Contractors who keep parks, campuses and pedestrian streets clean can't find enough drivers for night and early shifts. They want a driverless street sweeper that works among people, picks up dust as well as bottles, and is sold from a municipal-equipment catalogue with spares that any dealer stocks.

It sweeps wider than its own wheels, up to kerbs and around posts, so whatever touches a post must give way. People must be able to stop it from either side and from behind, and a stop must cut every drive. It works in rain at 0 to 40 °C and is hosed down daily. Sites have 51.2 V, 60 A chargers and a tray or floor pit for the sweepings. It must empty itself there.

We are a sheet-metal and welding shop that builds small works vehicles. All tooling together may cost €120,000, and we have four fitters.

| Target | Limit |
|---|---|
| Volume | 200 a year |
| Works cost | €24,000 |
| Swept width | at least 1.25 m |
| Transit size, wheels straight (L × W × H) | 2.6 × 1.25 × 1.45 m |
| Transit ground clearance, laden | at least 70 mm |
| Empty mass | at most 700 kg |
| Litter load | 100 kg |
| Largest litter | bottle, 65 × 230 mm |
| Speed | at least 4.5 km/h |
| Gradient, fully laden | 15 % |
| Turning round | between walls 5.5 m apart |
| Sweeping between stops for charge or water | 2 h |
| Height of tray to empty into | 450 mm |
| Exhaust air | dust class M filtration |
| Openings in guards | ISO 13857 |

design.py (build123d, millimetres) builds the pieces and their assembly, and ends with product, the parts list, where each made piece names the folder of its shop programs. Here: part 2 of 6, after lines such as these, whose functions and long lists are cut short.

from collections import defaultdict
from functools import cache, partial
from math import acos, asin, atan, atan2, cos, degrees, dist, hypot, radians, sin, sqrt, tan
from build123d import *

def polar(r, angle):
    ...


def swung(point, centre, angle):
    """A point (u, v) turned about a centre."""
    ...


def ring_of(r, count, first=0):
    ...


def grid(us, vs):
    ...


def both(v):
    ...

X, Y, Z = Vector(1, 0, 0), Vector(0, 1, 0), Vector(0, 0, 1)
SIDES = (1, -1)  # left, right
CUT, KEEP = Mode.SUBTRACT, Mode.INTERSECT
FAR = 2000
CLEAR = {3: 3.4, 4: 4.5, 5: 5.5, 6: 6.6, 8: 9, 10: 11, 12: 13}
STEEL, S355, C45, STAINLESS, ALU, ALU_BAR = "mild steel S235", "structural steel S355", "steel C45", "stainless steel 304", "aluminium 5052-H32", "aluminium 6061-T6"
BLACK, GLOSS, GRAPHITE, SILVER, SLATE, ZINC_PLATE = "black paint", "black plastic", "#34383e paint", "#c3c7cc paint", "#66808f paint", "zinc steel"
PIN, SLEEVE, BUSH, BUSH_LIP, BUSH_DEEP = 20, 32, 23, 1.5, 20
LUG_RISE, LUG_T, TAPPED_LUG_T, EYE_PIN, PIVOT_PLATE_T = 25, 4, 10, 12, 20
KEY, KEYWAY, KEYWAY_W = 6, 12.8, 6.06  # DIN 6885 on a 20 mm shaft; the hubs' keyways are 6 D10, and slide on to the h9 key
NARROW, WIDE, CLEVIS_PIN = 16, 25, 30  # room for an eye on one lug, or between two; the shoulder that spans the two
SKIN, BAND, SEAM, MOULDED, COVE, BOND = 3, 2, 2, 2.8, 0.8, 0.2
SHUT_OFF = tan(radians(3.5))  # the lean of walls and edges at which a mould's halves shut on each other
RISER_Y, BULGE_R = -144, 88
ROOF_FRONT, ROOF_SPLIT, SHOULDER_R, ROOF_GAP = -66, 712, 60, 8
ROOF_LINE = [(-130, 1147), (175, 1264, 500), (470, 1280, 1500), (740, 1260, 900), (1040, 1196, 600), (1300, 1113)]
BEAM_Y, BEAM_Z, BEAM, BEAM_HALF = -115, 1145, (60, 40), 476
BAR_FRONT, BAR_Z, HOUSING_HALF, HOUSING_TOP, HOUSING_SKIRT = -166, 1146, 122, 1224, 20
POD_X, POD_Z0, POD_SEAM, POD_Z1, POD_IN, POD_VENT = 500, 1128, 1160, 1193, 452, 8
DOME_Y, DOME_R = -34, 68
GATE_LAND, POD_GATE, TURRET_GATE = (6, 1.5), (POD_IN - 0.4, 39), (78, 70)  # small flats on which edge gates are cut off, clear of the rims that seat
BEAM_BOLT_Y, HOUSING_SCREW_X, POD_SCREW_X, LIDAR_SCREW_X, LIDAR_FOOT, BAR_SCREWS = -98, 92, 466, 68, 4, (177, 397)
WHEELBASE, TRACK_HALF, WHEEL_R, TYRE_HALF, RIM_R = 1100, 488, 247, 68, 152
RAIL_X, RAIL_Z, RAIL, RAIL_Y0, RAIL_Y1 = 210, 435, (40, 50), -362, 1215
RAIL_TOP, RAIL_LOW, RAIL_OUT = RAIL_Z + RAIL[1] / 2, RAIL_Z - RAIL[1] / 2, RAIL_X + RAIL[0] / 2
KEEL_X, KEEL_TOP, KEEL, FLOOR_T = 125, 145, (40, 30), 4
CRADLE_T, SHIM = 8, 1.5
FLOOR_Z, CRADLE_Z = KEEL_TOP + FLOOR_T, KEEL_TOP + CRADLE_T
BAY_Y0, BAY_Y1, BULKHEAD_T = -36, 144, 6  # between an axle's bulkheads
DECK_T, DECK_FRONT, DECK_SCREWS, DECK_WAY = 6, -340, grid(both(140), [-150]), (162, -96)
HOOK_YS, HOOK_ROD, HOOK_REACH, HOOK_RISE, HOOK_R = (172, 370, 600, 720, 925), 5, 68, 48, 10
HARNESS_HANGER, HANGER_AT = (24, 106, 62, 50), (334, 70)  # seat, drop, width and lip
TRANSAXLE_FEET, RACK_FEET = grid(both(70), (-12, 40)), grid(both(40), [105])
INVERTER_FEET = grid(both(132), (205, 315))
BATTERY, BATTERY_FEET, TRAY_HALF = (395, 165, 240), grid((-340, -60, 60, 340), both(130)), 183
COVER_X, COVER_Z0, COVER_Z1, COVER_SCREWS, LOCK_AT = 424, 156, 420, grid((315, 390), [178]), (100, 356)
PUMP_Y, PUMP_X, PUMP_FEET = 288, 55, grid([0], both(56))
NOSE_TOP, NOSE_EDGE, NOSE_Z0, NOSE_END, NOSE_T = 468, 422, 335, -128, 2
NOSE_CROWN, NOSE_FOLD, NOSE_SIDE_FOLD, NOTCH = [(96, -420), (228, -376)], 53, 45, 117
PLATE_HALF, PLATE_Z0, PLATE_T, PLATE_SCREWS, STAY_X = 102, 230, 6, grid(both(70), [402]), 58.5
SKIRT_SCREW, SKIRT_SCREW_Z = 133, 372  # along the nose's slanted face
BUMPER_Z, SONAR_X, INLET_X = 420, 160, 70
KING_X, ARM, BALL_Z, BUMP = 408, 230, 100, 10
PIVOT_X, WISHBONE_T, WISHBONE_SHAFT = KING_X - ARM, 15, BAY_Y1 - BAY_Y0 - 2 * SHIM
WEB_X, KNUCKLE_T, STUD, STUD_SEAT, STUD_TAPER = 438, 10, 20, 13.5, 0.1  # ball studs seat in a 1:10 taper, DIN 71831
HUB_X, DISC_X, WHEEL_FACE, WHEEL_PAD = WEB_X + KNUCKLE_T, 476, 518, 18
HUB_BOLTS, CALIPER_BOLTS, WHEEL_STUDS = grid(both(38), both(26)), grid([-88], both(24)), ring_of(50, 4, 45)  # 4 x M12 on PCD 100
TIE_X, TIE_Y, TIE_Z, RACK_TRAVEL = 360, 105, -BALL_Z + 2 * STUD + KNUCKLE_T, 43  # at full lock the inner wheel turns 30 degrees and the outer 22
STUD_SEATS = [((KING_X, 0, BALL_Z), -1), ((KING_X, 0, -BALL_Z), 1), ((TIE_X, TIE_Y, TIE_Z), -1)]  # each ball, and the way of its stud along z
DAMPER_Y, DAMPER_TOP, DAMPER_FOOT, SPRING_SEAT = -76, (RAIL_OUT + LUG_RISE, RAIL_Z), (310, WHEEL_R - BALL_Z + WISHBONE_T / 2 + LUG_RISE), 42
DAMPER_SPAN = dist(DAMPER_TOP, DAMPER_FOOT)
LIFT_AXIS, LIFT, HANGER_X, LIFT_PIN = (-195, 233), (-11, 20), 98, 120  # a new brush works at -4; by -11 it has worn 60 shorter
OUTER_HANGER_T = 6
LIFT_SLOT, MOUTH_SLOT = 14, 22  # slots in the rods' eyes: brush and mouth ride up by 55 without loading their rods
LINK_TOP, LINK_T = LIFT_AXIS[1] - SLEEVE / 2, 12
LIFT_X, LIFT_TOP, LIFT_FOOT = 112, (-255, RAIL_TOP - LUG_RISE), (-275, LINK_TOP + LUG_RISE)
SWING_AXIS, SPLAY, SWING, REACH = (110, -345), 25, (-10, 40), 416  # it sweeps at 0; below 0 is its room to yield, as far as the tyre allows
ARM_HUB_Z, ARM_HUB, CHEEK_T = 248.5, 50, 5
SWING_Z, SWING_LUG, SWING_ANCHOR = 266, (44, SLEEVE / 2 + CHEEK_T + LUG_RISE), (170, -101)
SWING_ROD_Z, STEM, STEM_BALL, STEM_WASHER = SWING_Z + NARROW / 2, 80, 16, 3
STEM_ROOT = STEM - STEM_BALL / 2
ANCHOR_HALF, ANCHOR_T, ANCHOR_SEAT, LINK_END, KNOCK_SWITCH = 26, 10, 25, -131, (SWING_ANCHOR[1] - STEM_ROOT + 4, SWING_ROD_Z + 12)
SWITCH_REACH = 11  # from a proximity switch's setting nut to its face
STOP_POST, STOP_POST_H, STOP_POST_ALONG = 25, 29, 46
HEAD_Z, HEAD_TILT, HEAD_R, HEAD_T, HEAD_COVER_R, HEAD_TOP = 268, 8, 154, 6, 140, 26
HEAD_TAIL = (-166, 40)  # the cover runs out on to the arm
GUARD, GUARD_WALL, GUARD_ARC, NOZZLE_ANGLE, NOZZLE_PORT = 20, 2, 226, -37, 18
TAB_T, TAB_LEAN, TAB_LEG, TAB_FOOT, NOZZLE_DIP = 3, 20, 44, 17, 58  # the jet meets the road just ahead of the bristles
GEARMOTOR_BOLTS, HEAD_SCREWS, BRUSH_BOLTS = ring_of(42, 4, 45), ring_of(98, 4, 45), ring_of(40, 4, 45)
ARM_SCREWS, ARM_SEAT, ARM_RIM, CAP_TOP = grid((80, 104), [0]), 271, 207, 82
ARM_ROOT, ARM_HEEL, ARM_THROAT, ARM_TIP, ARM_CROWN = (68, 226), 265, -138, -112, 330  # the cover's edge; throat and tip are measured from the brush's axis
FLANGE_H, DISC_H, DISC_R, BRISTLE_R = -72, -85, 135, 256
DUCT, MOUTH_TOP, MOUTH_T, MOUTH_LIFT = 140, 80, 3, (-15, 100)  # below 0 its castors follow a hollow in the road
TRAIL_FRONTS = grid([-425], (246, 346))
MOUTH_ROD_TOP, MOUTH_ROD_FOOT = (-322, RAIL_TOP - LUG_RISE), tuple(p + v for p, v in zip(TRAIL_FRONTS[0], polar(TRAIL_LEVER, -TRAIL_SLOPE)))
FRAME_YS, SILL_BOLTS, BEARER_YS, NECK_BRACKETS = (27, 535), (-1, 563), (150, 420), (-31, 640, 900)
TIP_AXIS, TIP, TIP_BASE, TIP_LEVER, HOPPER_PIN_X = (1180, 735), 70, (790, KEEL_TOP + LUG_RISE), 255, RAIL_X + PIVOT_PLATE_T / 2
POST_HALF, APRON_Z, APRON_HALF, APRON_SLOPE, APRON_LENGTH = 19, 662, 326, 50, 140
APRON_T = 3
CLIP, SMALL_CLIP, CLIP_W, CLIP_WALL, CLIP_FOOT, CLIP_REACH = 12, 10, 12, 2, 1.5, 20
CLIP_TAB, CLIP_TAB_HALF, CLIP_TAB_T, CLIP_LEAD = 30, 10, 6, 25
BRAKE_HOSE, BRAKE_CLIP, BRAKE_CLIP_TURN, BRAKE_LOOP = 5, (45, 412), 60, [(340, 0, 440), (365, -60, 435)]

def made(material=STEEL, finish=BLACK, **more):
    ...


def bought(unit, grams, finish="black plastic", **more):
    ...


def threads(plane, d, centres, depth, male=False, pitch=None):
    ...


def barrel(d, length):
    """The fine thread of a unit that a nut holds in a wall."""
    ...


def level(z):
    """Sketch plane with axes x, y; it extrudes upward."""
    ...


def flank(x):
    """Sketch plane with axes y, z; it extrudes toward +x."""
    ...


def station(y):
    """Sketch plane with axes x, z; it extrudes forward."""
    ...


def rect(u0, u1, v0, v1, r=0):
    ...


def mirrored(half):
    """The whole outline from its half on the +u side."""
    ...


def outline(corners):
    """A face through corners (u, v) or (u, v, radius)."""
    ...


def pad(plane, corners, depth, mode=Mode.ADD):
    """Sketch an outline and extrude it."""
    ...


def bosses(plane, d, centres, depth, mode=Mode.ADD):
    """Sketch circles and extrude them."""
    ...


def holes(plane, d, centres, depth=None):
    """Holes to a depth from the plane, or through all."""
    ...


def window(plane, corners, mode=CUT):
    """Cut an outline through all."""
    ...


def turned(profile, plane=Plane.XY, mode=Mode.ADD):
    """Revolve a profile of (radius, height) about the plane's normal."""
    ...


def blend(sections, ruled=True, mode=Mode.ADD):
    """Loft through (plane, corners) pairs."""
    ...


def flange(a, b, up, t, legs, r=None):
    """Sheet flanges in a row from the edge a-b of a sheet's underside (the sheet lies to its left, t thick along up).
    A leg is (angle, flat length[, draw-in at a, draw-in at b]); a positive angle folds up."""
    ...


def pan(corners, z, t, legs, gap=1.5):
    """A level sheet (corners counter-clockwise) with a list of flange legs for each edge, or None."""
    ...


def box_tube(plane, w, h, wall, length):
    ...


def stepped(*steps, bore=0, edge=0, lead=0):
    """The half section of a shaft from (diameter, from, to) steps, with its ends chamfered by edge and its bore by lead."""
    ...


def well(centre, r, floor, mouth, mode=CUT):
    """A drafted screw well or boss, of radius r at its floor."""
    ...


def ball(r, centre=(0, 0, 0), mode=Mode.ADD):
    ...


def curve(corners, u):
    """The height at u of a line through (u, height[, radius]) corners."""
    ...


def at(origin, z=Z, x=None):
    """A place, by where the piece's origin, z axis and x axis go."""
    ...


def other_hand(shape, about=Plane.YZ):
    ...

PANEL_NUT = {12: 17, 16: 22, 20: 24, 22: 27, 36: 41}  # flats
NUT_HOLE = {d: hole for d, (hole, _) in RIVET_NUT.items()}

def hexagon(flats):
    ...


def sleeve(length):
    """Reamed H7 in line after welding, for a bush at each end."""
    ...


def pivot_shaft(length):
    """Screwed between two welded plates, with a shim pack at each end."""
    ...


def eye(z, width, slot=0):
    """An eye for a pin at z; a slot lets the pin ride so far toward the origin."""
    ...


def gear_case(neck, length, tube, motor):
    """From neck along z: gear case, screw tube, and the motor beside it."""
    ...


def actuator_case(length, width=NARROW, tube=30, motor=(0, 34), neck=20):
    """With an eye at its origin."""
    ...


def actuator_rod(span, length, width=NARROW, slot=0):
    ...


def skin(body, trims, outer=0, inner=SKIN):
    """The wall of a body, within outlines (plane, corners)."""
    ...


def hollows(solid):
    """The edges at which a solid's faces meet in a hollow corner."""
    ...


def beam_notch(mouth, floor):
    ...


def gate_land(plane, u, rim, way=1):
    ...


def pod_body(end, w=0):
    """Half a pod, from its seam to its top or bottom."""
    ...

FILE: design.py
@made("ASA", GLOSS)
def make_pod_base():
    with BuildPart() as part:
        skin(partial(pod_body, POD_Z0), [], inner=MOULDED)
        fillet(hollows(part.solid()), COVE)
        pad(flank(POD_IN), beam_notch(POD_SEAM, BEAM_Z), BEAM_HALF - POD_IN, CUT)
        gate_land(flank(POD_GATE[0]), POD_GATE[1], POD_SEAM, -1)
        holes(Plane.XY, 36.3, [(POD_X, 0)])
        holes(Plane.XY, CLEAR[5], [(POD_SCREW_X, 0)])
    return part.part


@made("ASA", GLOSS)
def make_pod_cap():
    with BuildPart() as part:
        skin(partial(pod_body, POD_Z1), [], inner=MOULDED)
        fillet(hollows(part.solid()), COVE)
        pad(flank(POD_IN), beam_notch(POD_SEAM, BEAM_Z + BEAM[1] + 0.5), BEAM_HALF - POD_IN, CUT)
        gate_land(flank(POD_GATE[0]), POD_GATE[1], POD_SEAM)
        holes(Plane.XY, POD_VENT, [(POD_X, 0)])
    return part.part


@bought("snap-in breather vent IP67 for an 8 mm hole", 1, "black rubber", material="TPE")
def make_pod_vent():
    with BuildPart() as part:
        turned(stepped((POD_VENT + 1, -MOULDED - 2.5, -MOULDED), (POD_VENT, -MOULDED, 0), (16, 0, 4), edge=1))
    return part.part


@bought("fisheye dome camera, GMSL, IP67, M36 x 1 barrel", 110, threads=threads(Plane.XY, 36, [(0, 0)], 40, True, pitch=1))
def make_dome_camera():
    with BuildPart() as part:
        turned([(0, -21), (18, -21, 17), (18, -3), (21, -3), (21, 0), (18, 0), (18, 40), (0, 40)])
    return part.part


def housing_body(w):
    rows = [(BAR_Z, 0, 0), (BAR_Z + HOUSING_SKIRT, SHUT_OFF * HOUSING_SKIRT, 0.6), (HOUSING_TOP - 7 - w / 2, 11, 3), (HOUSING_TOP - w, 16, 14)]
    with BuildPart() as part:
        blend([(level(z), rect(side + w - HOUSING_HALF, HOUSING_HALF - side - w, BAR_FRONT + front + w, 80 - side - w, 8 - w)) for z, side, front in rows])
    return part.part


def lidar_window():
    return station(BAR_FRONT + 8) * outline(rect(-56, 56, 1187, 1212, 4))


@made("ASA", GLOSS)
def make_centre_housing():
    seat = BEAM_Z + BEAM[1]
    with BuildPart() as part:
        skin(housing_body, [], inner=MOULDED)
        for x in both(HOUSING_SCREW_X):  # insert bosses
            well((x, BEAM_Y), 5.2, seat, HOUSING_TOP - 1, Mode.ADD)
        fillet(hollows(part.solid()).filter_by_position(Axis.Z, seat, HOUSING_TOP), MOULDED / 2)
        for x in both(HOUSING_SCREW_X):
            turned([(0, seat), (3, seat), (3, seat + 9), (2.6, HOUSING_TOP - MOULDED), (0, HOUSING_TOP - MOULDED)], Plane((x, BEAM_Y, 0)), CUT)
        window(Plane.YZ, [*[(y, curve(ROOF_LINE, y) + 1.5) for y in (ROOF_FRONT - 2, 52)], (54, 1300), (100, 1300), (100, 1100), (ROOF_FRONT - 4, 1100)])
        window(Plane.YZ, [(BEAM_Y + y, z) for y, z in beam_notch(BAR_Z - 1, seat)])
        extrude(lidar_window(), 20, -Y, mode=CUT)
        holes(level(HOUSING_TOP), 16.5, [(0, DOME_Y)], -5)
    return part.part


@bought("solid-state lidar with camera, 12 V 10 W", 450)
def make_lidar():
    with BuildPart() as part:
        pad(Plane.XY, rect(-58, 58, -28, 28, 5), 29)
        pad(Plane.XY, rect(-76, 76, -10, 10, 4), LIDAR_FOOT)
        holes(Plane.XY, CLEAR[5], grid(both(LIDAR_SCREW_X), [0]))
    return part.part


@bought("GNSS and cellular dome antenna, sealed M16 x 1 stud", 280, "grey plastic", threads=barrel(16, 12))
def make_antenna():
    with BuildPart() as part:
        turned([(0, -12), (8, -12), (8, 0), (DOME_R, 0), (DOME_R, 7), (32, 31, 100), (0, 31)])
    return part.part


def turret_body(w):
    with BuildPart() as part:
        blend([(level(z), rect(w - half, half - w, w - front, back - w, 10 - w)) for z, half, front, back in ((0, 104, 72, 70), (51 - w, 101, 70, 58))])
        fillet(part.faces().sort_by(Axis.Z)[-1].edges(), 6 - w)
        for x in both(LIDAR_SCREW_X):  # its screws also hold the lidar's feet
            well((x, 0), 5.6 + w, LIDAR_FOOT - BOND / 2 + MOULDED - w, 52)
    return part.part


@made("ASA", GLOSS)
def make_roof_housing():
    with BuildPart() as part:
        skin(turret_body, [], inner=MOULDED)
        fillet(hollows(part.solid()), COVE)
        holes(Plane.XY, CLEAR[5], grid(both(LIDAR_SCREW_X), [0]))
        pad(station(75), mirrored([(61, -1), (60, 32, 4)]), 25, CUT)  # the rear lidar's window
        gate_land(station(TURRET_GATE[1]), TURRET_GATE[0], 0)
    return part.part


# ---------------------------------------------------------------- chassis frame

@made(S355)
def make_top_rail():
    with BuildPart() as part:
        box_tube(station(RAIL_Y1), *RAIL, 3, RAIL_Y1 - RAIL_Y0)
        holes(Plane.XY, PIN + 0.2, grid([0], SILL_BOLTS))
        holes(Plane.XY, NUT_HOLE[6], grid([0], NECK_BRACKETS), 30)
        holes(Plane.YZ, 24, [(LIFT_TOP[0], 0), (MOUTH_ROD_TOP[0], 0)])  # let the actuators' pins and their driver through
    return part.part


@made(S355)
def make_rail_bush():
    with BuildPart() as part:
        turned(stepped((PIN, -RAIL[1] - 5, 0), edge=1))
        holes(Plane.XY, 10, [(0, 0)], -22)
    return part.part


@made(S355)
def make_keel_rail():
    with BuildPart() as part:
        box_tube(station(WHEELBASE - BAY_Y0 + BULKHEAD_T), *KEEL, 3, WHEELBASE - 2 * (BAY_Y0 - BULKHEAD_T))
    return part.part


@made(S355)
def make_keel_tie():
    with BuildPart() as part:
        box_tube(flank(KEEL[0] / 2 - KEEL_X), *KEEL, 3, 2 * KEEL_X - KEEL[0])
        holes(Plane.XY, 6.6, [(60, 0)], -20)  # vent
    return part.part


@made(S355)
def make_bulkhead():
    with BuildPart() as part:
        pad(Plane.XZ, mirrored([(148, KEEL_TOP, 2), (150, 124, 5), (202, 124, 20), (202, 370, 20), (RAIL_OUT, 395, 5), (RAIL_OUT, RAIL_LOW)]), BULKHEAD_T)
        window(Plane.XZ, rect(-116, 116, 180, 372, 12))
        holes(Plane.XZ, 10.5, grid(both(PIVOT_X), (WHEEL_R - BALL_Z, WHEEL_R + BALL_Z)))
        holes(Plane.XZ, 6, INVERTER_FEET)
    return part.part


@made(S355)
def make_axle_cradle():
    """Welded on all four edges; it takes the transaxle's 500 N m."""
    with BuildPart() as part:
        pad(Plane.XY, rect(-135, 135, BAY_Y0, BAY_Y1, 5), CRADLE_T)
        holes(Plane.XY, CLEAR[10], TRANSAXLE_FEET + RACK_FEET)
    return part.part


@made()
def make_pump_plate():
    with BuildPart() as part:
        pad(Plane.XY, rect(-135, 135, -70, 70, 5), FLOOR_T)
        holes(Plane.XY, NUT_HOLE[6], [(s * PUMP_X, v) for s in SIDES for _, v in PUMP_FEET])
    return part.part


@made()
def make_battery_tray():
    half, lip = TRAY_HALF - 2 * FLOOR_T, [(90, 42)]
    with BuildPart() as part:
        pan([(-410, -half), (410, -half), (410, half), (-410, half)], KEEL_TOP, FLOOR_T, [lip, None, lip, None])
        holes(Plane.XY, CLEAR[10], BATTERY_FEET)
        holes(Plane.XZ, NUT_HOLE[6], [(s * x, z) for s in SIDES for x, z in COVER_SCREWS])
    return part.part


@made()
def make_nose_deck():
    with BuildPart() as part:
        pad(Plane.XY, rect(-218, 218, DECK_FRONT, BAY_Y0 - 10, 8), DECK_T)
        holes(Plane.XY, DUCT + 0.4, [(0, RISER_Y)])
        holes(Plane.XY, CLEAR[6], DECK_SCREWS)
        holes(Plane.XY, 42, grid(both(DECK_WAY[0]), DECK_WAY[1:]))
    return part.part


@made()
def make_inner_hanger():
    y, z = LIFT_AXIS
    with BuildPart() as part:
        pad(Plane.YZ, [(y - 24, z - 21, 15), (-85, z - 21, 15), (-85, 350, 20), (BAY_Y0 - BULKHEAD_T, 378), (BAY_Y0 - BULKHEAD_T, RAIL_TOP), (y - 24, RAIL_TOP)], -PIVOT_PLATE_T)
        window(Plane.YZ, rect(y + 4, -115, z + 36, 420, 20))
        holes(Plane.YZ, 16, [LIFT_AXIS])
    return part.part


@made()
def make_outer_hanger():
    y, z = LIFT_AXIS
    with BuildPart() as part:
        pad(Plane.YZ, [(y - 22, z - 21, 15), (y + 22, z - 21, 15), (y + 45, RAIL_LOW), (y - 45, RAIL_LOW)], -OUTER_HANGER_T)
        holes(Plane.YZ, PIN + 0.3, [LIFT_AXIS])
    return part.part


@made()
def make_hopper_post():
    y, z = TIP_AXIS
    with BuildPart() as part:
        pad(Plane.YZ, [(y - 68, RAIL_TOP), (y + POST_HALF, RAIL_TOP), (y + POST_HALF, z + 20, 18), (y - POST_HALF, z + 20, 18)], -PIVOT_PLATE_T)
        holes(Plane.YZ, 16, [TIP_AXIS])
    return part.part


@made()
def make_spill_apron():
    """A chute under the hopper's lip; it leads the load over the charging socket, the filler and the rear sonars."""
    t, fold = APRON_T, 90 - APRON_SLOPE
    slope = Plane((0, TIP_AXIS[0] + POST_HALF + 2 * t * (1 - cos(radians(fold))), APRON_Z), x_dir=X, z_dir=(0, *polar(1, fold)))
    edge = lambda *corners: [slope.from_local_coords(c) for c in corners]
    with BuildPart() as part:
        pad(slope, rect(-APRON_HALF, APRON_HALF, 0, APRON_LENGTH), t)
        flange(*edge((2 - APRON_HALF, 0), (APRON_HALF - 2, 0)), slope.z_dir, t, [(fold, 24)])
        for s in SIDES:
            flange(*edge((s * APRON_HALF, 2), (s * APRON_HALF, APRON_LENGTH))[::s], slope.z_dir, t, [(90, 20)])
    return part.part


@made()
def make_stop_tab():
    """Hangs from the apron's side; its button faces outward, clear of the load and of the hopper."""
    with BuildPart() as part:
        pad(Plane.YZ, rect(-28, 28, -28, 56, 8), APRON_T)
        holes(Plane.YZ, 22.5, [(0, 0)])
    return part.part


@made()
def make_rear_plate():
    with BuildPart() as part:
        pad(Plane.XZ, rect(-RAIL_OUT - 5, RAIL_OUT + 5, 380, RAIL_TOP + 5, 8), -3)
        holes(Plane.XZ, 20.2, grid((-SONAR_X, SONAR_X, INLET_X), [BUMPER_Z]))
        holes(Plane.XZ, 44.2, [(-INLET_X, BUMPER_Z)])
        holes(Plane.XZ, NUT_HOLE[5], grid((-INLET_X - 32, -INLET_X + 32), [BUMPER_Z]))
    return part.part


def bent_rod(*corners):
    with BuildPart() as part:
        with BuildLine(Plane.XZ):
            FilletPolyline((0, 0), *corners, radius=HOOK_R)
        with BuildSketch(Plane.YZ):
            Circle(HOOK_ROD / 2)
        sweep()
    return part.part


@made()
def make_cable_hook():
    """The harness is tied into a row of these under each top rail."""
    return bent_rod((-HOOK_REACH, 0), (-HOOK_REACH, HOOK_RISE))


@made()
def make_harness_hanger():
    """The leads from a box are tied into it, so that they don't hang on their grommet."""
    seat, drop, width, lip = HARNESS_HANGER
    return bent_rod((seat, 0), (seat, -drop), (seat + width, -drop), (seat + width, lip - drop))


def clip_tab():
    with BuildPart() as part:
        half = CLIP_TAB_HALF
        pad(Plane.XY, [(-CLIP_TAB, -half), (half, -half, 5), (half, half, 5), (-CLIP_TAB, half)], -CLIP_TAB_T)
        holes(Plane.XY, 5, [(0, 0)])
    return part.part


@made()
def make_clip_tab():
    return clip_tab()


def p_clip(d):
    """The leads run through its origin, along y."""
    r, half = d / 2 + CLIP_WALL, CLIP_W / 2
    with BuildPart() as part:
        pad(level(-r), [(0, -half), (0, half), (-CLIP_REACH - half, half, 5), (-CLIP_REACH - half, -half, 5)], CLIP_FOOT)
        bosses(station(half), 2 * r, [(0, 0)], CLIP_W)
        holes(Plane.XZ, d, [(0, 0)])
        holes(Plane.XY, CLEAR[5], [(-CLIP_REACH, 0)])
    return part.part


@bought(f"P-clip for a {CLIP} mm bundle, stainless band with EPDM liner, 5.5 hole", 8, "stainless steel", material=STAINLESS)
def make_cable_clip():
    return p_clip(CLIP)


@bought(f"P-clip for a {SMALL_CLIP} mm bundle, stainless band with EPDM liner, 5.5 hole", 7, "stainless steel", material=STAINLESS)
def make_small_cable_clip():
    return p_clip(SMALL_CLIP)


@bought(f"P-clip for a {BRAKE_HOSE} mm hose, stainless band with EPDM liner, 5.5 hole", 5, "stainless steel", material=STAINLESS)
def make_brake_hose_clip():
    return p_clip(BRAKE_HOSE)


@bought("open grommet for a 42 mm hole in a 6 mm plate", 10, "black rubber", material="rubber EPDM")
def make_deck_grommet():
    with BuildPart() as part:
        turned(stepped((45, -2, 0), (42, 0, DECK_T), (45, DECK_T, DECK_T + 2), bore=37))
    return part.part


# ---------------------------------------------------------------- chassis covers

def facet(fold):
    """The flat length of a nose facet folded so far, and how far the skirt's outside then stands from the crown's edge."""
    length = round((NOSE_TOP - NOSE_EDGE - 2) / sin(radians(fold)))
    return length, length * cos(radians(fold)) + 2 * NOSE_T


def nose_face(slanted, on_facet=False):
    """The outside of the nose's middle or left front skirt, or of the facet above it; x runs along the crown's edge."""
    a, b = (Vector(*p) for p in (NOSE_CROWN if slanted else [(0, NOSE_CROWN[0][1]), NOSE_CROWN[0]]))
    along = (b - a).normalized()
    out = along.cross(Z)
    if not on_facet:
        return Plane(a + out * facet(NOSE_FOLD)[1], x_dir=along, z_dir=out)
    c, s = polar(1, NOSE_FOLD)
    normal = out * s + Z * c
    return Plane(a + Z * (NOSE_TOP - 2 * NOSE_T) + normal * 2 * NOSE_T + (out * c - Z * s) * 27, x_dir=along, z_dir=normal)


def nose_sonars():
    middle, slant = nose_face(False, True), nose_face(True, True)
    p, n = slant.from_local_coords((128, 0)), slant.z_dir
    return [Plane(middle.from_local_coords((u, 0)), z_dir=middle.z_dir) for u in both(17)] + [Plane((-p.X, p.Y, p.Z), z_dir=(-n.X, n.Y, n.Z))]


@made(finish=GRAPHITE)
def make_nose_cover():
    (x0, y0), (x1, y1) = NOSE_CROWN
    (front, _), (side, _), skirt = facet(NOSE_FOLD), facet(NOSE_SIDE_FOLD), NOSE_EDGE - NOSE_Z0 - 2
    front_legs = lambda drop, *flare: [(-NOSE_FOLD, front, *flare), (NOSE_FOLD - 90, drop)]
    side_legs = lambda *flare: [(-NOSE_SIDE_FOLD, side, *flare), (NOSE_SIDE_FOLD - 90, skirt)]
    with BuildPart() as part:
        pan([(-x0, y0), (x0, y0), (x1, y1), (x1, NOSE_END), (-x1, NOSE_END), (-x1, y1)], NOSE_TOP - NOSE_T, NOSE_T,
            [front_legs(30, -6, -6), front_legs(skirt, -6, -37), side_legs(-22, 0), None, side_legs(0, -22), front_legs(skirt, -37, -6)], gap=1.2)
        for s in SIDES:
            slant = nose_face(True)
            notch = Solid.extrude(slant.offset(2) * outline(rect(-5.5, NOTCH, 300, NOSE_EDGE - 14)), slant.z_dir * -6)
            add(notch if s > 0 else notch.mirror(Plane.YZ), mode=CUT)
            p, n = slant.from_local_coords((SKIRT_SCREW, SKIRT_SCREW_Z)), slant.z_dir
            holes(Plane((s * p.X, p.Y, p.Z), z_dir=(s * n.X, n.Y, 0)), CLEAR[6], [(0, 0)], -4)
        for plane in nose_sonars():
            holes(plane, 20.2, [(0, 0)], -4)
        window(Plane.XY, [(84, RISER_Y - 84, 83), (84, 0), (-84, 0), (-84, RISER_Y - 84, 83)])
        holes(nose_face(False), CLEAR[6], PLATE_SCREWS, -4)
        holes(Plane.XY, 6.4, DECK_SCREWS)
    return part.part


@made()
def make_nose_tab():
    with BuildPart() as part:
        pan([(-15, 6), (15, 6), (15, 85), (-15, 85)], RAIL_LOW - 3, 3, [[(-90, 46)], None, None, None])
        holes(Plane.XZ, NUT_HOLE[6], [(0, SKIRT_SCREW_Z)])
    return part.part


@made(finish="#4c4c4c paint")
def make_front_plate():
    with BuildPart() as part:
        pad(Plane.XZ, rect(-PLATE_HALF, PLATE_HALF, PLATE_Z0, NOSE_EDGE + 3, 3), PLATE_T)
        holes(Plane.XZ, 6, PLATE_SCREWS)
    return part.part


@made(S355)
def make_plate_stay():
    """Carries the mouth's links, and takes a knock on the front plate to the deck"""
    y, back, root = nose_face(False).origin.Y, TRAIL_FRONTS[0][0] + 20, DECK_FRONT + 60
    with BuildPart() as part:
        pad(Plane.YZ, [(DECK_FRONT, RAIL_TOP), (y, 380, 3), (y, PLATE_Z0, 3), (back, PLATE_Z0, 14), (back + 24, 335, 60), (root, 420, 20), (root, RAIL_TOP)], DECK_T)
        holes(Plane.YZ, 10.5, TRAIL_FRONTS)
        holes(Plane.YZ, 20, [MOUTH_ROD_TOP])  # for the driver
    return part.part


@made(finish=GRAPHITE)
def make_left_battery_cover():
    t, half, deep, lean = 1.5, TRAY_HALF - 1.5, 132, 17
    inside = COVER_X - t
    with BuildPart() as part:
        pad(flank(inside), mirrored([(half, COVER_Z0), (half, COVER_Z1 - 2), (half - 2, COVER_Z1)]), t)
        flange((inside, half - 2, COVER_Z1), (inside, 2 - half, COVER_Z1), X, t, [(-lean, 104, 28, 28)])
        for s in SIDES:
            flange(*[(inside, s * half, z) for z in (COVER_Z0, COVER_Z1 - 2)][::s], X, t, [(-90, deep)])
            edge = [(x, s * TRAY_HALF, COVER_Z1 - 2) for x in (inside - t - deep, inside - t - 2)]
            flange(*edge[::s], Y * s, t, [(-lean, 104, *(84, 28)[::s])])
        holes(Plane.XZ, CLEAR[6], COVER_SCREWS)
        holes(Plane.YZ, 20.2, [LOCK_AT])
    return part.part


@made(finish=GRAPHITE)
def make_right_battery_cover():
    return other_hand(make_left_battery_cover())


@bought("key switch, sealed M20 x 1 barrel", 50, "chrome", threads=barrel(20, 16))
def make_key_switch():
    with BuildPart() as part:
        turned(stepped((20, -16, 0), (30, 0, 5), edge=1))
        pad(level(5), rect(-6, 6, -1, 1), -4, CUT)
    return part.part

@bought("reflector strip 180 x 12, adhesive", 10, "white plastic")
def make_reflector():
    with BuildPart() as part:
        pad(Plane.YZ, rect(-90, 90, -6, 6, 3), 2)
    return part.part


@bought("ultrasonic sensor 12 V, sealed M20 x 1 barrel", 25, "light grey plastic", threads=barrel(20, 18))
def make_sonar():
    with BuildPart() as part:
        turned(stepped((20, -18, 0), (27, 0, 5), edge=1))
        holes(level(5), 15, [(0, 0)], -1)
    return part.part


# ---------------------------------------------------------------- axles

def wishbone(ear, back):
    root, tip = PIVOT_X + SLEEVE / 2, KING_X + 24
    pad(level(-WISHBONE_T / 2), [(root, -24), *ear, (tip, -24, 23), (tip, 24, 23), *back, (root + 30, 130, 20), (root, 130)], WISHBONE_T)
    holes(Plane.XY, 25, [(KING_X, 0)])


@made(S355)
def make_upper_wishbone():
    with BuildPart() as part:
        wishbone([], [(KING_X - 32, 24, 40)])
        window(Plane.XY, [(PIVOT_X + 42, 10, 10), (KING_X - 72, 10, 8), (PIVOT_X + 42, 92, 10)])
    return part.part


@made(S355)
def make_lower_wishbone():
    x, y = DAMPER_FOOT[0], DAMPER_Y - 24
    with BuildPart() as part:  # its back is hollow, for the steering arm at full lock
        wishbone([(x - 80, -24, 20), (x - 22, y, 8), (x + 21, y, 8), (x + 56, -24, 20)], [(KING_X - 12, 24, 40), (KING_X - 136, 14, 45)])
    return part.part


@made(S355)
def make_wishbone_sleeve():
    return sleeve(WISHBONE_SHAFT - 4)


@made(C45, ZINC_PLATE)
def make_wishbone_shaft():
    return pivot_shaft(WISHBONE_SHAFT)


def stud_cone(h):
    """Radius and height of a ball stud's taper, h from its ball."""
    return (STUD_SEAT + STUD_TAPER * (STUD + KNUCKLE_T - h)) / 2, h


@made(S355)
def make_left_knuckle():
    bend = 2 * KNUCKLE_T
    flat, root = BALL_Z - STUD - KNUCKLE_T - bend, WEB_X - bend - 2
    with BuildPart() as part:
        pad(flank(WEB_X), [(60, -flat), (60, flat), (-54, flat), (-54, 40, 6), (-104, 40, 12), (-104, -40, 12), (-54, -40, 6), (-54, -flat)], KNUCKLE_T)
        flange((WEB_X, 60, flat), (WEB_X, -54, flat), X, KNUCKLE_T, [(-90, 2)], bend)
        flange((WEB_X, -54, -flat), (WEB_X, 60, -flat), X, KNUCKLE_T, [(-90, 2)], bend)
        pad(level(flat + bend), [(root, -54), (root, 60), (KING_X - 24, 24, 10), (KING_X - 24, -24, 10)], KNUCKLE_T)
        pad(level(-flat - bend), [(root, -54), (root, 60), (TIE_X + 4, TIE_Y + 27, 17), (TIE_X - 26, TIE_Y + 4, 17), (KING_X - 28, 35, 30), (KING_X - 24, -24, 10)], -KNUCKLE_T)
        for centre, way in STUD_SEATS:
            turned([(0, STUD), stud_cone(STUD), stud_cone(STUD + KNUCKLE_T), (0, STUD + KNUCKLE_T)], Plane(centre, z_dir=Z * way), CUT)
        holes(Plane.YZ, 62.4, [(0, 0)])
        holes(Plane.YZ, CLEAR[10], HUB_BOLTS)
        holes(Plane.YZ, CLEAR[8], CALIPER_BOLTS)
    return part.part


@made(S355)
def make_right_knuckle():
    return other_hand(make_left_knuckle())


def ball_seat(r, opening, plane=Plane.XY):
    """A socket for a ball, open along the plane's normal by a cone of that half angle."""
    ball(r + 0.08, plane.origin, CUT)
    turned([(0, r / 4), polar(r * 0.95, 90 - opening), polar(3 * r, 90 - opening), (0, 3 * r)], plane, CUT)


STUD_THREAD, STUD_TIP = STUD + KNUCKLE_T - 1, STUD + KNUCKLE_T + 17


def ball_stud():
    with BuildPart() as part:
        turned([(0, 0), (5.5, 0), (5.5, STUD - 6), stud_cone(STUD - 2), stud_cone(STUD_THREAD), (6, STUD_THREAD), (6, STUD_TIP - 0.8), (5.2, STUD_TIP), (0, STUD_TIP)])
        ball(10)
        pad(level(STUD_TIP), hexagon(5), -6, CUT)  # a key holds it while its nut is run on
    return part.part


BALL_JOINT, TIE_ROD = "sealed press-in ball joint, knurled 25 mm body, 1:10 taper stud M12", "adjustable tie rod 230 mm with an axial joint M12 and a 1:10 taper stud M12"


@bought(BALL_JOINT, 70, "blackened steel")
def make_ball_socket():
    with BuildPart() as part:
        turned(stepped((32, -14, -WISHBONE_T / 2), (25.08, -WISHBONE_T / 2, WISHBONE_T / 2), edge=0.6))
        ball_seat(10, 52)
    return part.part


@bought(BALL_JOINT, 75, "steel", threads=threads(level(STUD_THREAD), 12, [(0, 0)], STUD_TIP - STUD_THREAD, True))
def make_ball_stud():
    return ball_stud()


@bought(TIE_ROD, 380, "blackened steel")
def make_tie_rod():
    with BuildPart() as part:
        bosses(flank(-7), 28, [(0, 0)], 24)
        bosses(level(-7), 28, [(ARM, 0)], 21)
        bosses(flank(12), 13, [(0, 0)], ARM - 24)
        pad(flank(ARM - 70), hexagon(19), 30)
        ball_seat(10, 52, Plane((0, 0, 0), z_dir=-X))
        ball_seat(10, 52, Plane((ARM, 0, 0), z_dir=-Z))
    return part.part


@bought(TIE_ROD, 75, "steel", threads=threads(level(STUD_THREAD), 12, [(0, 0)], STUD_TIP - STUD_THREAD, True))
def make_tie_stud():
    return ball_stud()


@bought(TIE_ROD, 70, "steel", threads=threads(level(STUD), 12, [(0, 0)], 22, True))
def make_rack_stud():
    with BuildPart() as part:
        turned(stepped((11, 0, STUD), (12, STUD, STUD + 22), edge=0.8))
        pad(level(STUD), hexagon(17), -8)
        ball(10)
    return part.part


RACK = "steering actuator 48 V 350 W: servo motor, 18:1 worm and 4 kN rack, absolute feedback, CAN"
RACK_Z, RACK_END = WHEEL_R + TIE_Z, TIE_X - ARM - STUD


@bought(RACK, 5200, "aluminium", threads=threads(level(CRADLE_Z), 10, RACK_FEET, 20))
def make_steering_gear():
    with BuildPart() as part:
        bellows = [(17 + 5 * (k % 2), 32 + 4 * k) for k in range(9)]
        turned([(0, -64), *[(r, -x) for r, x in bellows[::-1]], *bellows, (0, 64)], Plane((0, TIE_Y, RACK_Z), z_dir=X))
        pad(level(CRADLE_Z), rect(-55, 55, TIE_Y - 24, TIE_Y + 24, 8), 32)
        bosses(level(CRADLE_Z + 28), 56, [(-6, TIE_Y)], 116)
        bosses(flank(5), 62, [(TIE_Y, 262)], 105)
        holes(Plane.YZ, 22.1, [(TIE_Y, RACK_Z)])
        holes(level(CRADLE_Z), 10, RACK_FEET, 20)
    return part.part


@bought(RACK, 750, "steel", threads=[t for s in SIDES for t in threads(flank(s * RACK_END), 12, [(0, 0)], -s * 28)])
def make_rack_bar():
    with BuildPart() as part:
        turned(stepped((22, -RACK_END, RACK_END), edge=0.8), Plane.YZ)
        for s in SIDES:
            holes(flank(s * RACK_END), 12, [(0, 0)], -s * 28)
    return part.part


TRANSAXLE = "transaxle gearbox 28:1 with differential, 48 V 1.5 kW PM motor, encoder and spring-applied brake"
MOTOR_AT = (45, 382)


@bought(TRANSAXLE, 21000, "aluminium", threads=threads(level(CRADLE_Z), 10, TRANSAXLE_FEET, 20))
def make_transaxle():
    with BuildPart() as part:
        turned([(0, -128), (34, -128), (34, -112), (56, -100), (56, 40), (34, 100), (34, 128), (0, 128)], Plane((0, 0, WHEEL_R), z_dir=X))
        pad(flank(-105), [(-32, 215, 20), (62, 215, 20), (MOTOR_AT[0] + 75, MOTOR_AT[1] + 62, 50), (-14, MOTOR_AT[1] + 62, 55)], 62)  # gear case
        turned(stepped((100, -150, -100), (120, -100, 125), (70, 125, 150)), Plane((0, *MOTOR_AT), z_dir=X))  # brake, motor, encoder
        pad(level(CRADLE_Z), rect(-85, 85, -26, 54, 10), 58)
        holes(level(CRADLE_Z), 10, TRANSAXLE_FEET, 20)
        for s in SIDES:
            turned(stepped((48.2, 103.9, 110.1), (40.1, 110.1, 129)), Plane((0, 0, WHEEL_R), z_dir=X * s), CUT)
    return part.part


def spline(plane, depth, mode=Mode.ADD, tight=0):
    """A 22 mm drive spline"""
    pad(plane, [polar(11 + tight - 1.5 * (k // 2 % 2), 15 * k + 7.5) for k in range(24)], depth, mode)


@bought(TRANSAXLE, 400, "steel")
def make_transaxle_output():
    with BuildPart() as part:
        turned(stepped((48, 104, 110), (40, 110, 140)), Plane.YZ)
        spline(flank(140), -28, CUT)
    return part.part


HALF_SHAFT = "half shaft with two booted constant-velocity joints"


@bought(HALF_SHAFT, 700, "blackened steel")
def make_inner_joint():
    with BuildPart() as part:
        turned(stepped((38, 140, 150), (58, 150, PIVOT_X + 10)), Plane.YZ)
        spline(flank(140), -26, tight=0.03)
        ball_seat(16, 55, flank(PIVOT_X))
        for k in range(6):  # ball tracks
            pad(flank(PIVOT_X - 10), [swung(p[:2], (0, 0), 60 * k) for p in rect(8, 26, -3.5, 3.5)], 24, CUT)
    return part.part


@bought(HALF_SHAFT, 700, "black rubber", material="steel")
def make_half_shaft():
    boot = [(9, 30), *[(22 - k - 5 * (k % 2), 32 + 5 * k) for k in range(7)], (9, 68)]
    with BuildPart() as part:
        turned([(0, 0), (9, 0), *boot, *[(r, ARM - x) for r, x in boot[::-1]], (9, ARM), (0, ARM)], flank(PIVOT_X))
        for x in (PIVOT_X, KING_X):
            ball(16, (x, 0, 0))
        for way in ring_of(1, 6):  # balls and cage
            bosses(Plane((PIVOT_X, 0, 0), z_dir=(0, *way)).offset(10), 6, [(0, 0)], 13)
    return part.part


@bought(HALF_SHAFT, 900, "blackened steel", threads=threads(flank(WHEEL_FACE - 8), 16, [(0, 0)], 25, True))
def make_outer_joint():
    with BuildPart() as part:
        turned(stepped((58, KING_X - 9, KING_X + 26), (40, KING_X + 26, HUB_X), (16, HUB_X, WHEEL_FACE + 17)), Plane.YZ)
        spline(flank(HUB_X), 55)
        ball_seat(16, 72, Plane((KING_X, 0, 0), z_dir=-X))
    return part.part


HUB_UNIT = "sealed double-row hub bearing unit, 4 x M12 x 1.5 on PCD 100"
WHEEL_PITCH, NUT_CONE = 1.5, [(9.5 - 5.2 * tan(radians(30)), -5.2), (9.5, 0)]  # the 60 degree seat of a wheel nut


@bought(HUB_UNIT, 1100, "steel", threads=threads(flank(HUB_X), 10, HUB_BOLTS, 12))
def make_hub_bearing():
    with BuildPart() as part:
        pad(flank(HUB_X), rect(-50, 50, -38, 38, 12), 12)
        turned(stepped((62, WEB_X + 2, HUB_X), (70, HUB_X, 494)), Plane.YZ)
        turned(stepped((44.1, WEB_X, 461.9), (54.1, 461.9, 484.1), (44.1, 484.1, 495)), Plane.YZ, CUT)
        holes(Plane.YZ, 10, HUB_BOLTS)
    return part.part


@bought(HUB_UNIT, 1400, "steel", threads=threads(flank(WHEEL_FACE), 12, WHEEL_STUDS, 33, True, WHEEL_PITCH))
def make_hub_spindle():
    with BuildPart() as part:
        turned(stepped((44, HUB_X, 462), (54, 462, 484), (44, 484, 502), (122, 502, WHEEL_FACE - 4), (56, WHEEL_FACE - 4, WHEEL_FACE + 6), bore=17), Plane.YZ)
        holes(flank(WHEEL_FACE - 4), 44, [(0, 0)], 12)
        spline(flank(HUB_X), 58, CUT)
        bosses(flank(WHEEL_FACE - 4), 12, WHEEL_STUDS, 37)
    return part.part


@bought("brake disc 200 x 5, PCD 100", 1500, "steel")
def make_brake_disc():
    with BuildPart() as part:
        turned([(28.1, WHEEL_FACE - 4), (62, WHEEL_FACE - 4), (62, DISC_X), (100, DISC_X), (100, DISC_X + 5), (66, DISC_X + 5), (66, WHEEL_FACE), (28.1, WHEEL_FACE)], Plane.YZ)
        holes(Plane.YZ, CLEAR[12], WHEEL_STUDS)
    return part.part


@bought("hydraulic brake caliper with pads", 1000, BLACK, threads=threads(flank(HUB_X), 8, CALIPER_BOLTS, 16))
def make_caliper():
    with BuildPart() as part:
        pad(flank(HUB_X), rect(-118, -72, -36, 36, 12), 50)
        holes(flank(DISC_X - 0.4), 204, [(0, 0)], 5.8)
        holes(flank(HUB_X), 8, CALIPER_BOLTS, 16)
    return part.part


WHEEL = "aluminium wheel 12 x 4, PCD 100, with 135/70 R12 tyre"


@bought(WHEEL, 4200, "#2a2c30 paint", material="aluminium A356")
def make_rim():
    face = WHEEL_FACE - TRACK_HALF
    with BuildPart() as part:
        turned([(28.1, face), (72, face), (95, 36), (143, 34), (143, -52), (160, -62), (168, -62), (168, -55), (RIM_R, -52), (RIM_R, 52), (168, 55), (168, 64, 3), (156, 64), (146, 52),
                (75, face + WHEEL_PAD), (28.1, face + WHEEL_PAD)], flank(TRACK_HALF))
        gap = [(*polar(78, -11), 6), (*polar(142, -26), 10), (*polar(146, 0), 130), (*polar(142, 26), 10), (*polar(78, 11), 6)]
        for k in range(5):
            pad(flank(TRACK_HALF + 20), [(*swung(p[:2], (0, 0), 72 * k + 90), p[2]) for p in gap], 60, CUT)
        holes(Plane.YZ, CLEAR[12], WHEEL_STUDS)
        for y, z in WHEEL_STUDS:
            turned([(0, NUT_CONE[0][1]), *NUT_CONE, (0, 0)], Plane((WHEEL_FACE + WHEEL_PAD, y, z), z_dir=X), CUT)
        holes(flank(WHEEL_FACE + WHEEL_PAD - 7), 58, [(0, 0)], -4.5)  # the cap's groove
    return part.part


@bought("wheel nut M12 x 1.5 with 60 degree cone, 19 across flats", 30, "chrome", material=C45, threads=threads(level(-5), 12, [(0, 0)], 18, pitch=WHEEL_PITCH))
def make_wheel_nut():
    with BuildPart() as part:
        turned([(0, NUT_CONE[0][1]), *NUT_CONE, (NUT_CONE[1][0], 1), (0, 1)])
        pad(level(1), hexagon(19.02), 12)
        holes(Plane.XY, 12, [(0, 0)])
    return part.part


@bought(WHEEL, 4600, "black rubber", material="rubber NR")
def make_tyre():
    grooves = [p for x in (11, 32) for p in ((WHEEL_R, x - 3), (WHEEL_R - 6, x - 2), (WHEEL_R - 6, x + 2), (WHEEL_R, x + 3))]
    half = [*grooves, (WHEEL_R - 2, TYRE_HALF - 6, 24), (198, TYRE_HALF + 1, 70), (168, 55), (RIM_R, 52), (RIM_R, 42), (198, 60, 30), (232, 52, 18)]
    with BuildPart() as part:
        turned(half + [(p[0], -p[1], *p[2:]) for p in half[::-1]], flank(TRACK_HALF))
        for s in SIDES:
            sipes = [flank(TRACK_HALF + s * 38) * outline([swung(p[:2], (0, 0), 7.5 * k + 3.75) for p in rect(WHEEL_R - 9, WHEEL_R + 2, -2, 2)]) for k in range(48)]
            extrude(sipes, 30, X * s, mode=CUT)
    return part.part


@bought(WHEEL, 150, "aluminium")
def make_trim_ring():
    with BuildPart() as part:
        turned([(148, 54.4), (156, 64), (165, 64), (165, 65.5), (155, 65.5), (147, 56)], flank(TRACK_HALF))
    return part.part


@bought("snap-in wheel centre cap 150 mm, plated", 120, "aluminium", material="ABS")
def make_hub_cap():
    with BuildPart() as part:
        face = flank(WHEEL_FACE + WHEEL_PAD)
        turned([(0, 13), (26.5, 13), (26.5, -11), (27.6, -11), (28.7, -7.1), (28, -7.1), (28, 8), (30, 8), (30, 0), (74, 0), (70, 9), (34, 12), (30, 17), (0, 17)], face)
        holes(face.offset(8), 10, ring_of(26, 8), -20)  # leaves eight spring fingers
        holes(Plane.YZ, 28, WHEEL_STUDS)
    return part.part


COIL_OVER = "coil-over damper 260 mm, 80 N/mm spring preloaded to 2.2 kN, with bump stops"


def damper_travel():
    """How much longer the damper is at full bump and at full droop."""
    return [dist(DAMPER_TOP, swung(DAMPER_FOOT, (PIVOT_X, WHEEL_R - BALL_Z), a)) - DAMPER_SPAN for a in both(BUMP)]


@bought(COIL_OVER, 700, BLACK)
def make_damper_body():
    bump, droop = damper_travel()
    with BuildPart() as part:
        turned(stepped((20, 0, SPRING_SEAT - 5), (56, SPRING_SEAT - 5, SPRING_SEAT), (34, SPRING_SEAT, 160)))
        turned(stepped((26.1, 90 + bump, 100 + droop), (12.1, 100 + droop, 161)), mode=CUT)
        eye(0, WIDE)
    return part.part


@bought(COIL_OVER, 300, "steel")
def make_damper_rod():
    seat = DAMPER_SPAN - SPRING_SEAT
    with BuildPart() as part:
        turned(stepped((26, 90, 100), (12, 100, seat), (56, seat, seat + 5), (20, seat + 5, DAMPER_SPAN)))
        eye(DAMPER_SPAN, WIDE)
    return part.part


@bought(COIL_OVER, 750, BLACK)
def make_road_spring():
    with BuildPart() as part:
        turned(stepped((56, 0, DAMPER_SPAN - 2 * SPRING_SEAT), bore=38))
    return part.part


# ---------------------------------------------------------------- brush arms

ARM_FRAME = Pos(*SWING_AXIS) * Rot(0, 0, -SPLAY)  # x along the arm
HEAD_FRAME = Pos(REACH, 0, HEAD_Z) * Rot(0, HEAD_TILT, 0)  # in the arm's frame; z along the brush's axis
SWING_EYE = tuple((ARM_FRAME * Pos(*SWING_LUG)).position)[:2]
SWING_STOP = tuple((ARM_FRAME * Rot(0, 0, -SWING[0]) * Pos(STOP_POST_ALONG, (SLEEVE + STOP_POST) / 2 + CHEEK_T)).position)[:2]
TAB_FRAME = Rot(0, 0, NOZZLE_ANGLE) * Pos(HEAD_R + GUARD / 2, 0) * Rot(0, -TAB_LEAN, 0)  # in the head's frame
TAB_FOLD = TAB_LEAN + NOZZLE_DIP
NOZZLE_SEAT = Pos(-1.5 * TAB_T, 0, -TAB_LEG) * Rot(0, TAB_FOLD, 0) * at((2 * TAB_T, 0, -TAB_FOOT), X, -Y)  # in the tab's frame; z along the jet


@made(S355)
def make_long_sleeve():
    return sleeve(LIFT_PIN - 10)


@made(S355)
def make_short_sleeve():
    return sleeve(ARM_HUB)


@made(S355)
def make_lift_link():
    (x, y), (sx, sy), (outer, inner) = SWING_AXIS, SWING_STOP, (SWING_ANCHOR[0] + u for u in both(ANCHOR_HALF + 2 * CHEEK_T))
    with BuildPart() as part:
        pad(Plane.XY, [(HANGER_X + 4, -180, 4), (HANGER_X + 4, -250, 40), (x - 30, y - 26, 22), (x + 24, y - 26, 30), (sx + 22, sy - 16, 20), (outer, -225, 30),
                       (outer, LINK_END, 4), (inner, LINK_END, 4), (inner, -180, 8)], LINK_T)
        holes(Plane.XY, 16.2, [SWING_AXIS, SWING_STOP])
    return part.part


@made("alloy steel 42CrMo4", ZINC_PLATE)
def make_swing_post():
    seat, top = (ARM_HUB_Z + s * (ARM_HUB / 2 + BUSH_LIP) - LINK_TOP for s in (-1, 1))
    with BuildPart() as part:
        turned(stepped((16, 1 - LINK_T, 0), (38, 0, seat), (PIN - 0.04, seat, top + 0.3), edge=1))
        holes(level(top + 0.3), 8, [(0, 0)], -22)
        holes(level(1 - LINK_T), 10, [(0, 0)], 20)
    return part.part


@made(S355)
def make_stop_post():
    """The arm meets it before the spring is solid and before the guard ring reaches the tyre."""
    with BuildPart() as part:
        turned(stepped((16, -LINK_T, 0), (STOP_POST, 0, STOP_POST_H), edge=1))
    return part.part


@made(S355)
def make_anchor_cheek():
    (y, z), back, low = KNOCK_SWITCH, SWING_ANCHOR[1] + ANCHOR_T, SWING_ROD_Z - ANCHOR_HALF
    with BuildPart() as part:
        pad(Plane.YZ, [(y, LINK_TOP), (LINK_END - 4, LINK_TOP), (back, low, 4), (back, z + 16, 4), (y - 15, z + 16, 10), (y - 15, z - 16, 10), (y, low, 10)], CHEEK_T)
        holes(Plane.YZ, 12.2, [KNOCK_SWITCH])
    return part.part


@made(S355)
def make_anchor_plate():
    with BuildPart() as part:
        pad(level(-ANCHOR_T / 2), rect(*2 * both(-ANCHOR_HALF)), ANCHOR_T)
        holes(Plane.XY, ANCHOR_SEAT, [(0, 0)])
    return part.part


STEM_BEARING = "flanged press-in spherical plain bearing, knurled 25 mm body, PTFE-lined 12 mm sliding bore"


@bought(STEM_BEARING, 25, "stainless steel")
def make_stem_bearing():
    with BuildPart() as part:
        turned(stepped((ANCHOR_SEAT + 0.08, -ANCHOR_T / 2, ANCHOR_T / 2), (30, ANCHOR_T / 2, ANCHOR_T / 2 + 2), edge=0.4))
        ball(11.08, mode=CUT)
    return part.part


@bought(STEM_BEARING, 25, "stainless steel")
def make_stem_ball():
    with BuildPart() as part:
        ball(11)
        turned(stepped((30, *both(-STEM_BALL / 2)), bore=EYE_PIN + 0.04), mode=KEEP)
    return part.part


@bought("die spring ISO 10243 25 x 76, 43 N/mm, fitted at 61 for 650 N", 90, "blue paint", material="spring steel")
def make_knock_spring():
    with BuildPart() as part:
        turned(stepped((25, 0, STEM - STEM_BALL - STEM_WASHER), bore=12.5))
    return part.part


@bought("inductive safety switch 24 V, 6 mm range on steel and aluminium, IP67, short M12 x 1 barrel with its setting nut", 25, "stainless steel", threads=barrel(12, SWITCH_REACH))
def make_proximity_switch():
    with BuildPart() as part:
        turned(stepped((12, -SWITCH_REACH, 14), edge=0.5))
        pad(Plane.XY, hexagon(PANEL_NUT[12]), 4)
    return part.part


@made(S355)
def make_arm_cheek():
    under = lambda u, h: tuple((HEAD_FRAME * Pos(u, 0, h)).position)[::2]
    with BuildPart() as part:
        pad(Plane.XZ, [(-8, 228, 3), (150, 228, 80), (*under(-150, -34), 40), (*under(-56, -24), 4), under(-56, 2 - HEAD_T), (*under(-172, 2 - HEAD_T), 30),
                       (140, ARM_SEAT - CHEEK_T, 60), (-8, ARM_SEAT - CHEEK_T, 3)], CHEEK_T)
    return part.part


@made(finish="#a99a6c paint")
def make_head_plate():
    with BuildPart() as part:
        bosses(level(2), 2 * HEAD_R, [(0, 0)], -HEAD_T)
        holes(Plane.XY, 68.4, [(0, 0)])
        holes(Plane.XY, 6, GEARMOTOR_BOLTS + HEAD_SCREWS)
        window(Plane.XY, rect(-134, -78, -11, 11, 10))  # cable way
    return part.part


@made(finish=GRAPHITE)
def make_guard_ring():
    with BuildPart() as part:
        with BuildSketch(Plane.XZ.rotated((0, 0, -GUARD_ARC / 2))):
            with Locations((HEAD_R + GUARD / 2, 0)):
                Circle(GUARD / 2)
                Circle(GUARD / 2 - GUARD_WALL, mode=CUT)
        revolve(axis=Axis.Z, revolution_arc=GUARD_ARC)
    return part.part


@bought("ribbed end plug for 20 x 2 tube", 2, "grey plastic", material="TPE")
def make_ring_plug():
    with BuildPart() as part:
        turned(stepped((GUARD - 2 * GUARD_WALL + 0.4, -8, 0), (GUARD, 0, 4), edge=1.5))
    return part.part


@made(finish=GRAPHITE)
def make_nozzle_tab():
    with BuildPart() as part:
        pad(flank(-TAB_T / 2), mirrored([(15, -TAB_LEG), (15, 10 - TAB_LEG), (10, -GUARD / 2)]), TAB_T)
        flange(*[(-TAB_T / 2, y, -TAB_LEG) for y in both(-15)], X, TAB_T, [(-TAB_FOLD, TAB_FOOT + 13)])
        holes(Plane(NOZZLE_SEAT), CLEAR[12], [(0, 0)], -TAB_T)
    return part.part


@bought("flat-fan spray nozzle 0.15 l/min, M12 x 1 bulkhead, side inlet for 6 mm tube", 30, "stainless steel", threads=barrel(12, 12))
def make_nozzle():
    with BuildPart() as part:
        turned(stepped((10, -NOZZLE_PORT - 5, -12), (12, -12, 0), (19, 0, 10), (9, 10, 16), edge=0.6))
        holes(level(16), 2, [(0, 0)], -16 - NOZZLE_PORT)
        holes(flank(-2), 6.1, [(0, -NOZZLE_PORT)], 8)
    return part.part


GEARMOTOR = "brushless gear motor 48 V 200 W, 20:1, Hall feedback, built-in drive, sealed bearings"


@bought(GEARMOTOR, 2100, "aluminium")
def make_brush_motor():
    with BuildPart() as part:
        turned(stepped((68, -34, 2), (98, 2, 8), (62, 8, 74), edge=1))
        turned(stepped((20.1, -35, -26.1), (40.1, -26.1, -9.9)), mode=CUT)
        holes(Plane.XY, CLEAR[6], GEARMOTOR_BOLTS)
    return part.part


def keyed_shaft(tip, collar):
    """A motor's 20 mm output with its 6 x 6 key (DIN 6885) and M8 end hole."""
    with BuildPart() as part:
        turned(stepped((PIN - 0.02, tip, collar), (40, collar, collar + 16), edge=0.8))
        pad(level(tip + 3), rect(KEY, KEYWAY - 0.3, 0.02 - KEY / 2, KEY / 2 - 0.02), 25)
        holes(level(tip), 8, [(0, 0)], 20)
    return part.part


def keyway():
    window(Plane.XY, rect(0, KEYWAY, -KEYWAY_W / 2, KEYWAY_W / 2))


@bought(GEARMOTOR, 250, "steel", threads=threads(level(FLANGE_H + 1), 8, [(0, 0)], 20))
def make_brush_shaft():
    with BuildPart() as part:
        add(keyed_shaft(FLANGE_H + 1, -26))
        bosses(level(-38), 28, [(0, 0)], 3)
    return part.part


@made(ALU_BAR, "aluminium")
def make_brush_flange():
    with BuildPart() as part:
        turned(stepped((100, 0, 12), (42, 12, 34), bore=PIN, edge=1, lead=0.5))
        keyway()
        holes(Plane.XY, 8, BRUSH_BOLTS)
    return part.part


@bought("conical side brush 510 mm, polypropylene, 4 x M8", 2200, "#17181b plastic", material="PP")
def make_brush():
    tips = (BRISTLE_R * sin(radians(HEAD_TILT)) - HEAD_Z) / cos(radians(HEAD_TILT)) + 0.2
    with BuildPart() as part:
        turned([(22, DISC_H), (DISC_R - 3, DISC_H), (DISC_R - 3, -64), (DISC_R, -62), (DISC_R, -38), (DISC_R - 8, -38), (DISC_R - 10, FLANGE_H), (22, FLANGE_H)])
        holes(Plane.XY, CLEAR[8], BRUSH_BOLTS)
        for root, tip, count in ((DISC_R - 5, BRISTLE_R, 90), (DISC_R - 19, BRISTLE_R - 28, 60)):
            ends = [(DISC_H + 1, root, 2.4 * root / count), (tips, tip, 2.4 * tip / count)]
            tuft = Solid.make_loft([(level(h) * outline([(r, 0), (r - 9, half), (r - 9, -half)])).outer_wire() for h, r, half in ends], True)
            with PolarLocations(0, count):
                add(tuft)
    return part.part


def teardrop(grow):
    """The head cover from above, grown all round: a circle, and its tangents to the tail."""
    r, (tail, half) = HEAD_COVER_R + grow, HEAD_TAIL
    leave = degrees(atan2(half, tail) - acos(HEAD_COVER_R / hypot(tail, half)))
    (c, s), x = polar(1, leave), tail - grow
    side = [(*polar(r / cos(radians(leave / 2)), leave / 2), r), (x, (r - x * c) / s, 24 + grow)]
    return side + [(u, -v, radius) for u, v, radius in side[::-1]]


@cache
def head_body(w):
    with BuildPart() as rib:  # over the cable
        blend([(level(z - w), rect(HEAD_TAIL[0] + back + w, -20, w - half, half - w, 8 - w)) for z, back, half in ((HEAD_TOP - 10, 18, 27), (HEAD_TOP + 34, 21, 19))])
        fillet(rib.faces().sort_by(Axis.Z)[-1].edges(), 5 - w)
    with BuildPart() as part:
        blend([(level(2), teardrop(-w)), (level(HEAD_TOP - w), teardrop(-3 - w))])
        fillet(part.faces().sort_by(Axis.Z)[-1].edges(), 12 - w)
        turned([(0, 2), (60, 2), (60, HEAD_TOP - w), (52 - w, HEAD_TOP - w, 3 + w), (39 - w, CAP_TOP - w, 7 - w), (0, CAP_TOP - w)])
        add(rib.part)
        for centre in HEAD_SCREWS:
            well(centre, 10 + w, 2 + MOULDED - w, HEAD_TOP + 1)
    return part.part


@made("ASA", "#565b63 paint")
def make_head_cover():
    with BuildPart() as part:
        skin(head_body, [], inner=MOULDED)
        fillet(hollows(part.solid()), COVE)
        holes(Plane.XY, CLEAR[6], HEAD_SCREWS)
    return part.part


@cache
def arm_body(w):
    rows = [(60, 28, 276), (118, 27, 277), (170, 29, 290), (222, 45, 311), (274, 72, 314), (326, 104, 306)]  # along, half width, top
    with BuildPart() as part:
        blend([(flank(u), mirrored([(half + 3 - w, ARM_RIM - 5 - w), (half - w, top - w, 10 - w)])) for u, half, top in rows], False)
    return part.part


def arm_outside():
    with BuildPart() as part:
        add(arm_body(0))
        for centre in ARM_SCREWS:
            well(centre, 5.5, ARM_SEAT + MOULDED, ARM_SEAT + 12)
    return part.part


def arm_trim():
    """The cover from the side. It steps over the head plate, and its two tips end in a land beside the head cover."""
    throat, tip = (tuple((HEAD_FRAME * Pos(u, 0, 3)).position)[::2] for u in (ARM_THROAT, ARM_TIP))
    ends = [(u + way * SHUT_OFF * (ARM_CROWN - z), ARM_CROWN) for (u, z), way in ((tip, 1), (ARM_ROOT, -1))]
    return [ARM_ROOT, (125, 225, 200), (215, ARM_RIM, 100), (ARM_HEEL, ARM_RIM), throat, tip, *ends]


@made("ASA", GRAPHITE)
def make_arm_cover():
    with BuildPart() as part:
        skin(arm_body, [(Plane.XZ, arm_trim())], inner=MOULDED)
        for centre in ARM_SCREWS:
            well(centre, 8, ARM_SEAT, ARM_SEAT + 3.5, Mode.ADD)
            well(centre, 5.5, ARM_SEAT + MOULDED, ARM_SEAT + 12)
        holes(Plane.XY, CLEAR[5], ARM_SCREWS)
        pad(Plane(HEAD_FRAME), teardrop(1), 80, CUT)
    return part.part


@made(S355)
def make_arm_bridge():
    with BuildPart() as part:
        pad(level(ARM_SEAT), rect(68, 116, -19, 19, 3), -CHEEK_T)
        holes(Plane.XY, 5, ARM_SCREWS)
    return part.part


PUSH_ROD = "linear actuator 24 V 1.5 kN IP66, self-locking, with feedback and end switches, "
LIFT_ROD, SWING_ROD = PUSH_ROD + "50 stroke, eye with a short slot", PUSH_ROD + "60 stroke, rear mount M10"


@bought(LIFT_ROD, 850, BLACK)
def make_lift_actuator():
    return actuator_case(135)


@bought(LIFT_ROD, 120, "steel")
def make_lift_rod():
    return actuator_rod(dist(LIFT_TOP, LIFT_FOOT), 135, slot=LIFT_SLOT)


@bought(SWING_ROD, 850, BLACK, threads=threads(level(STEM_ROOT), 10, [(0, 0)], 19))
def make_swing_actuator():
    with BuildPart() as part:
        gear_case(STEM_ROOT, STEM_ROOT + 120, 30, (34, 0))
        holes(level(STEM_ROOT + 21), NARROW - 1.8, [(0, 0)], FAR)
        holes(level(STEM_ROOT), 10, [(0, 0)], 19)
    return part.part


@bought(SWING_ROD, 120, "steel")
def make_swing_rod():
    return actuator_rod(dist(SWING_ANCHOR, SWING_EYE), 115)


# ---------------------------------------------------------------- suction mouth

def duct(d, wall, length):
    with BuildPart() as part:
        turned(stepped((d, 0, length), bore=d - 2 * wall))
    return part.part
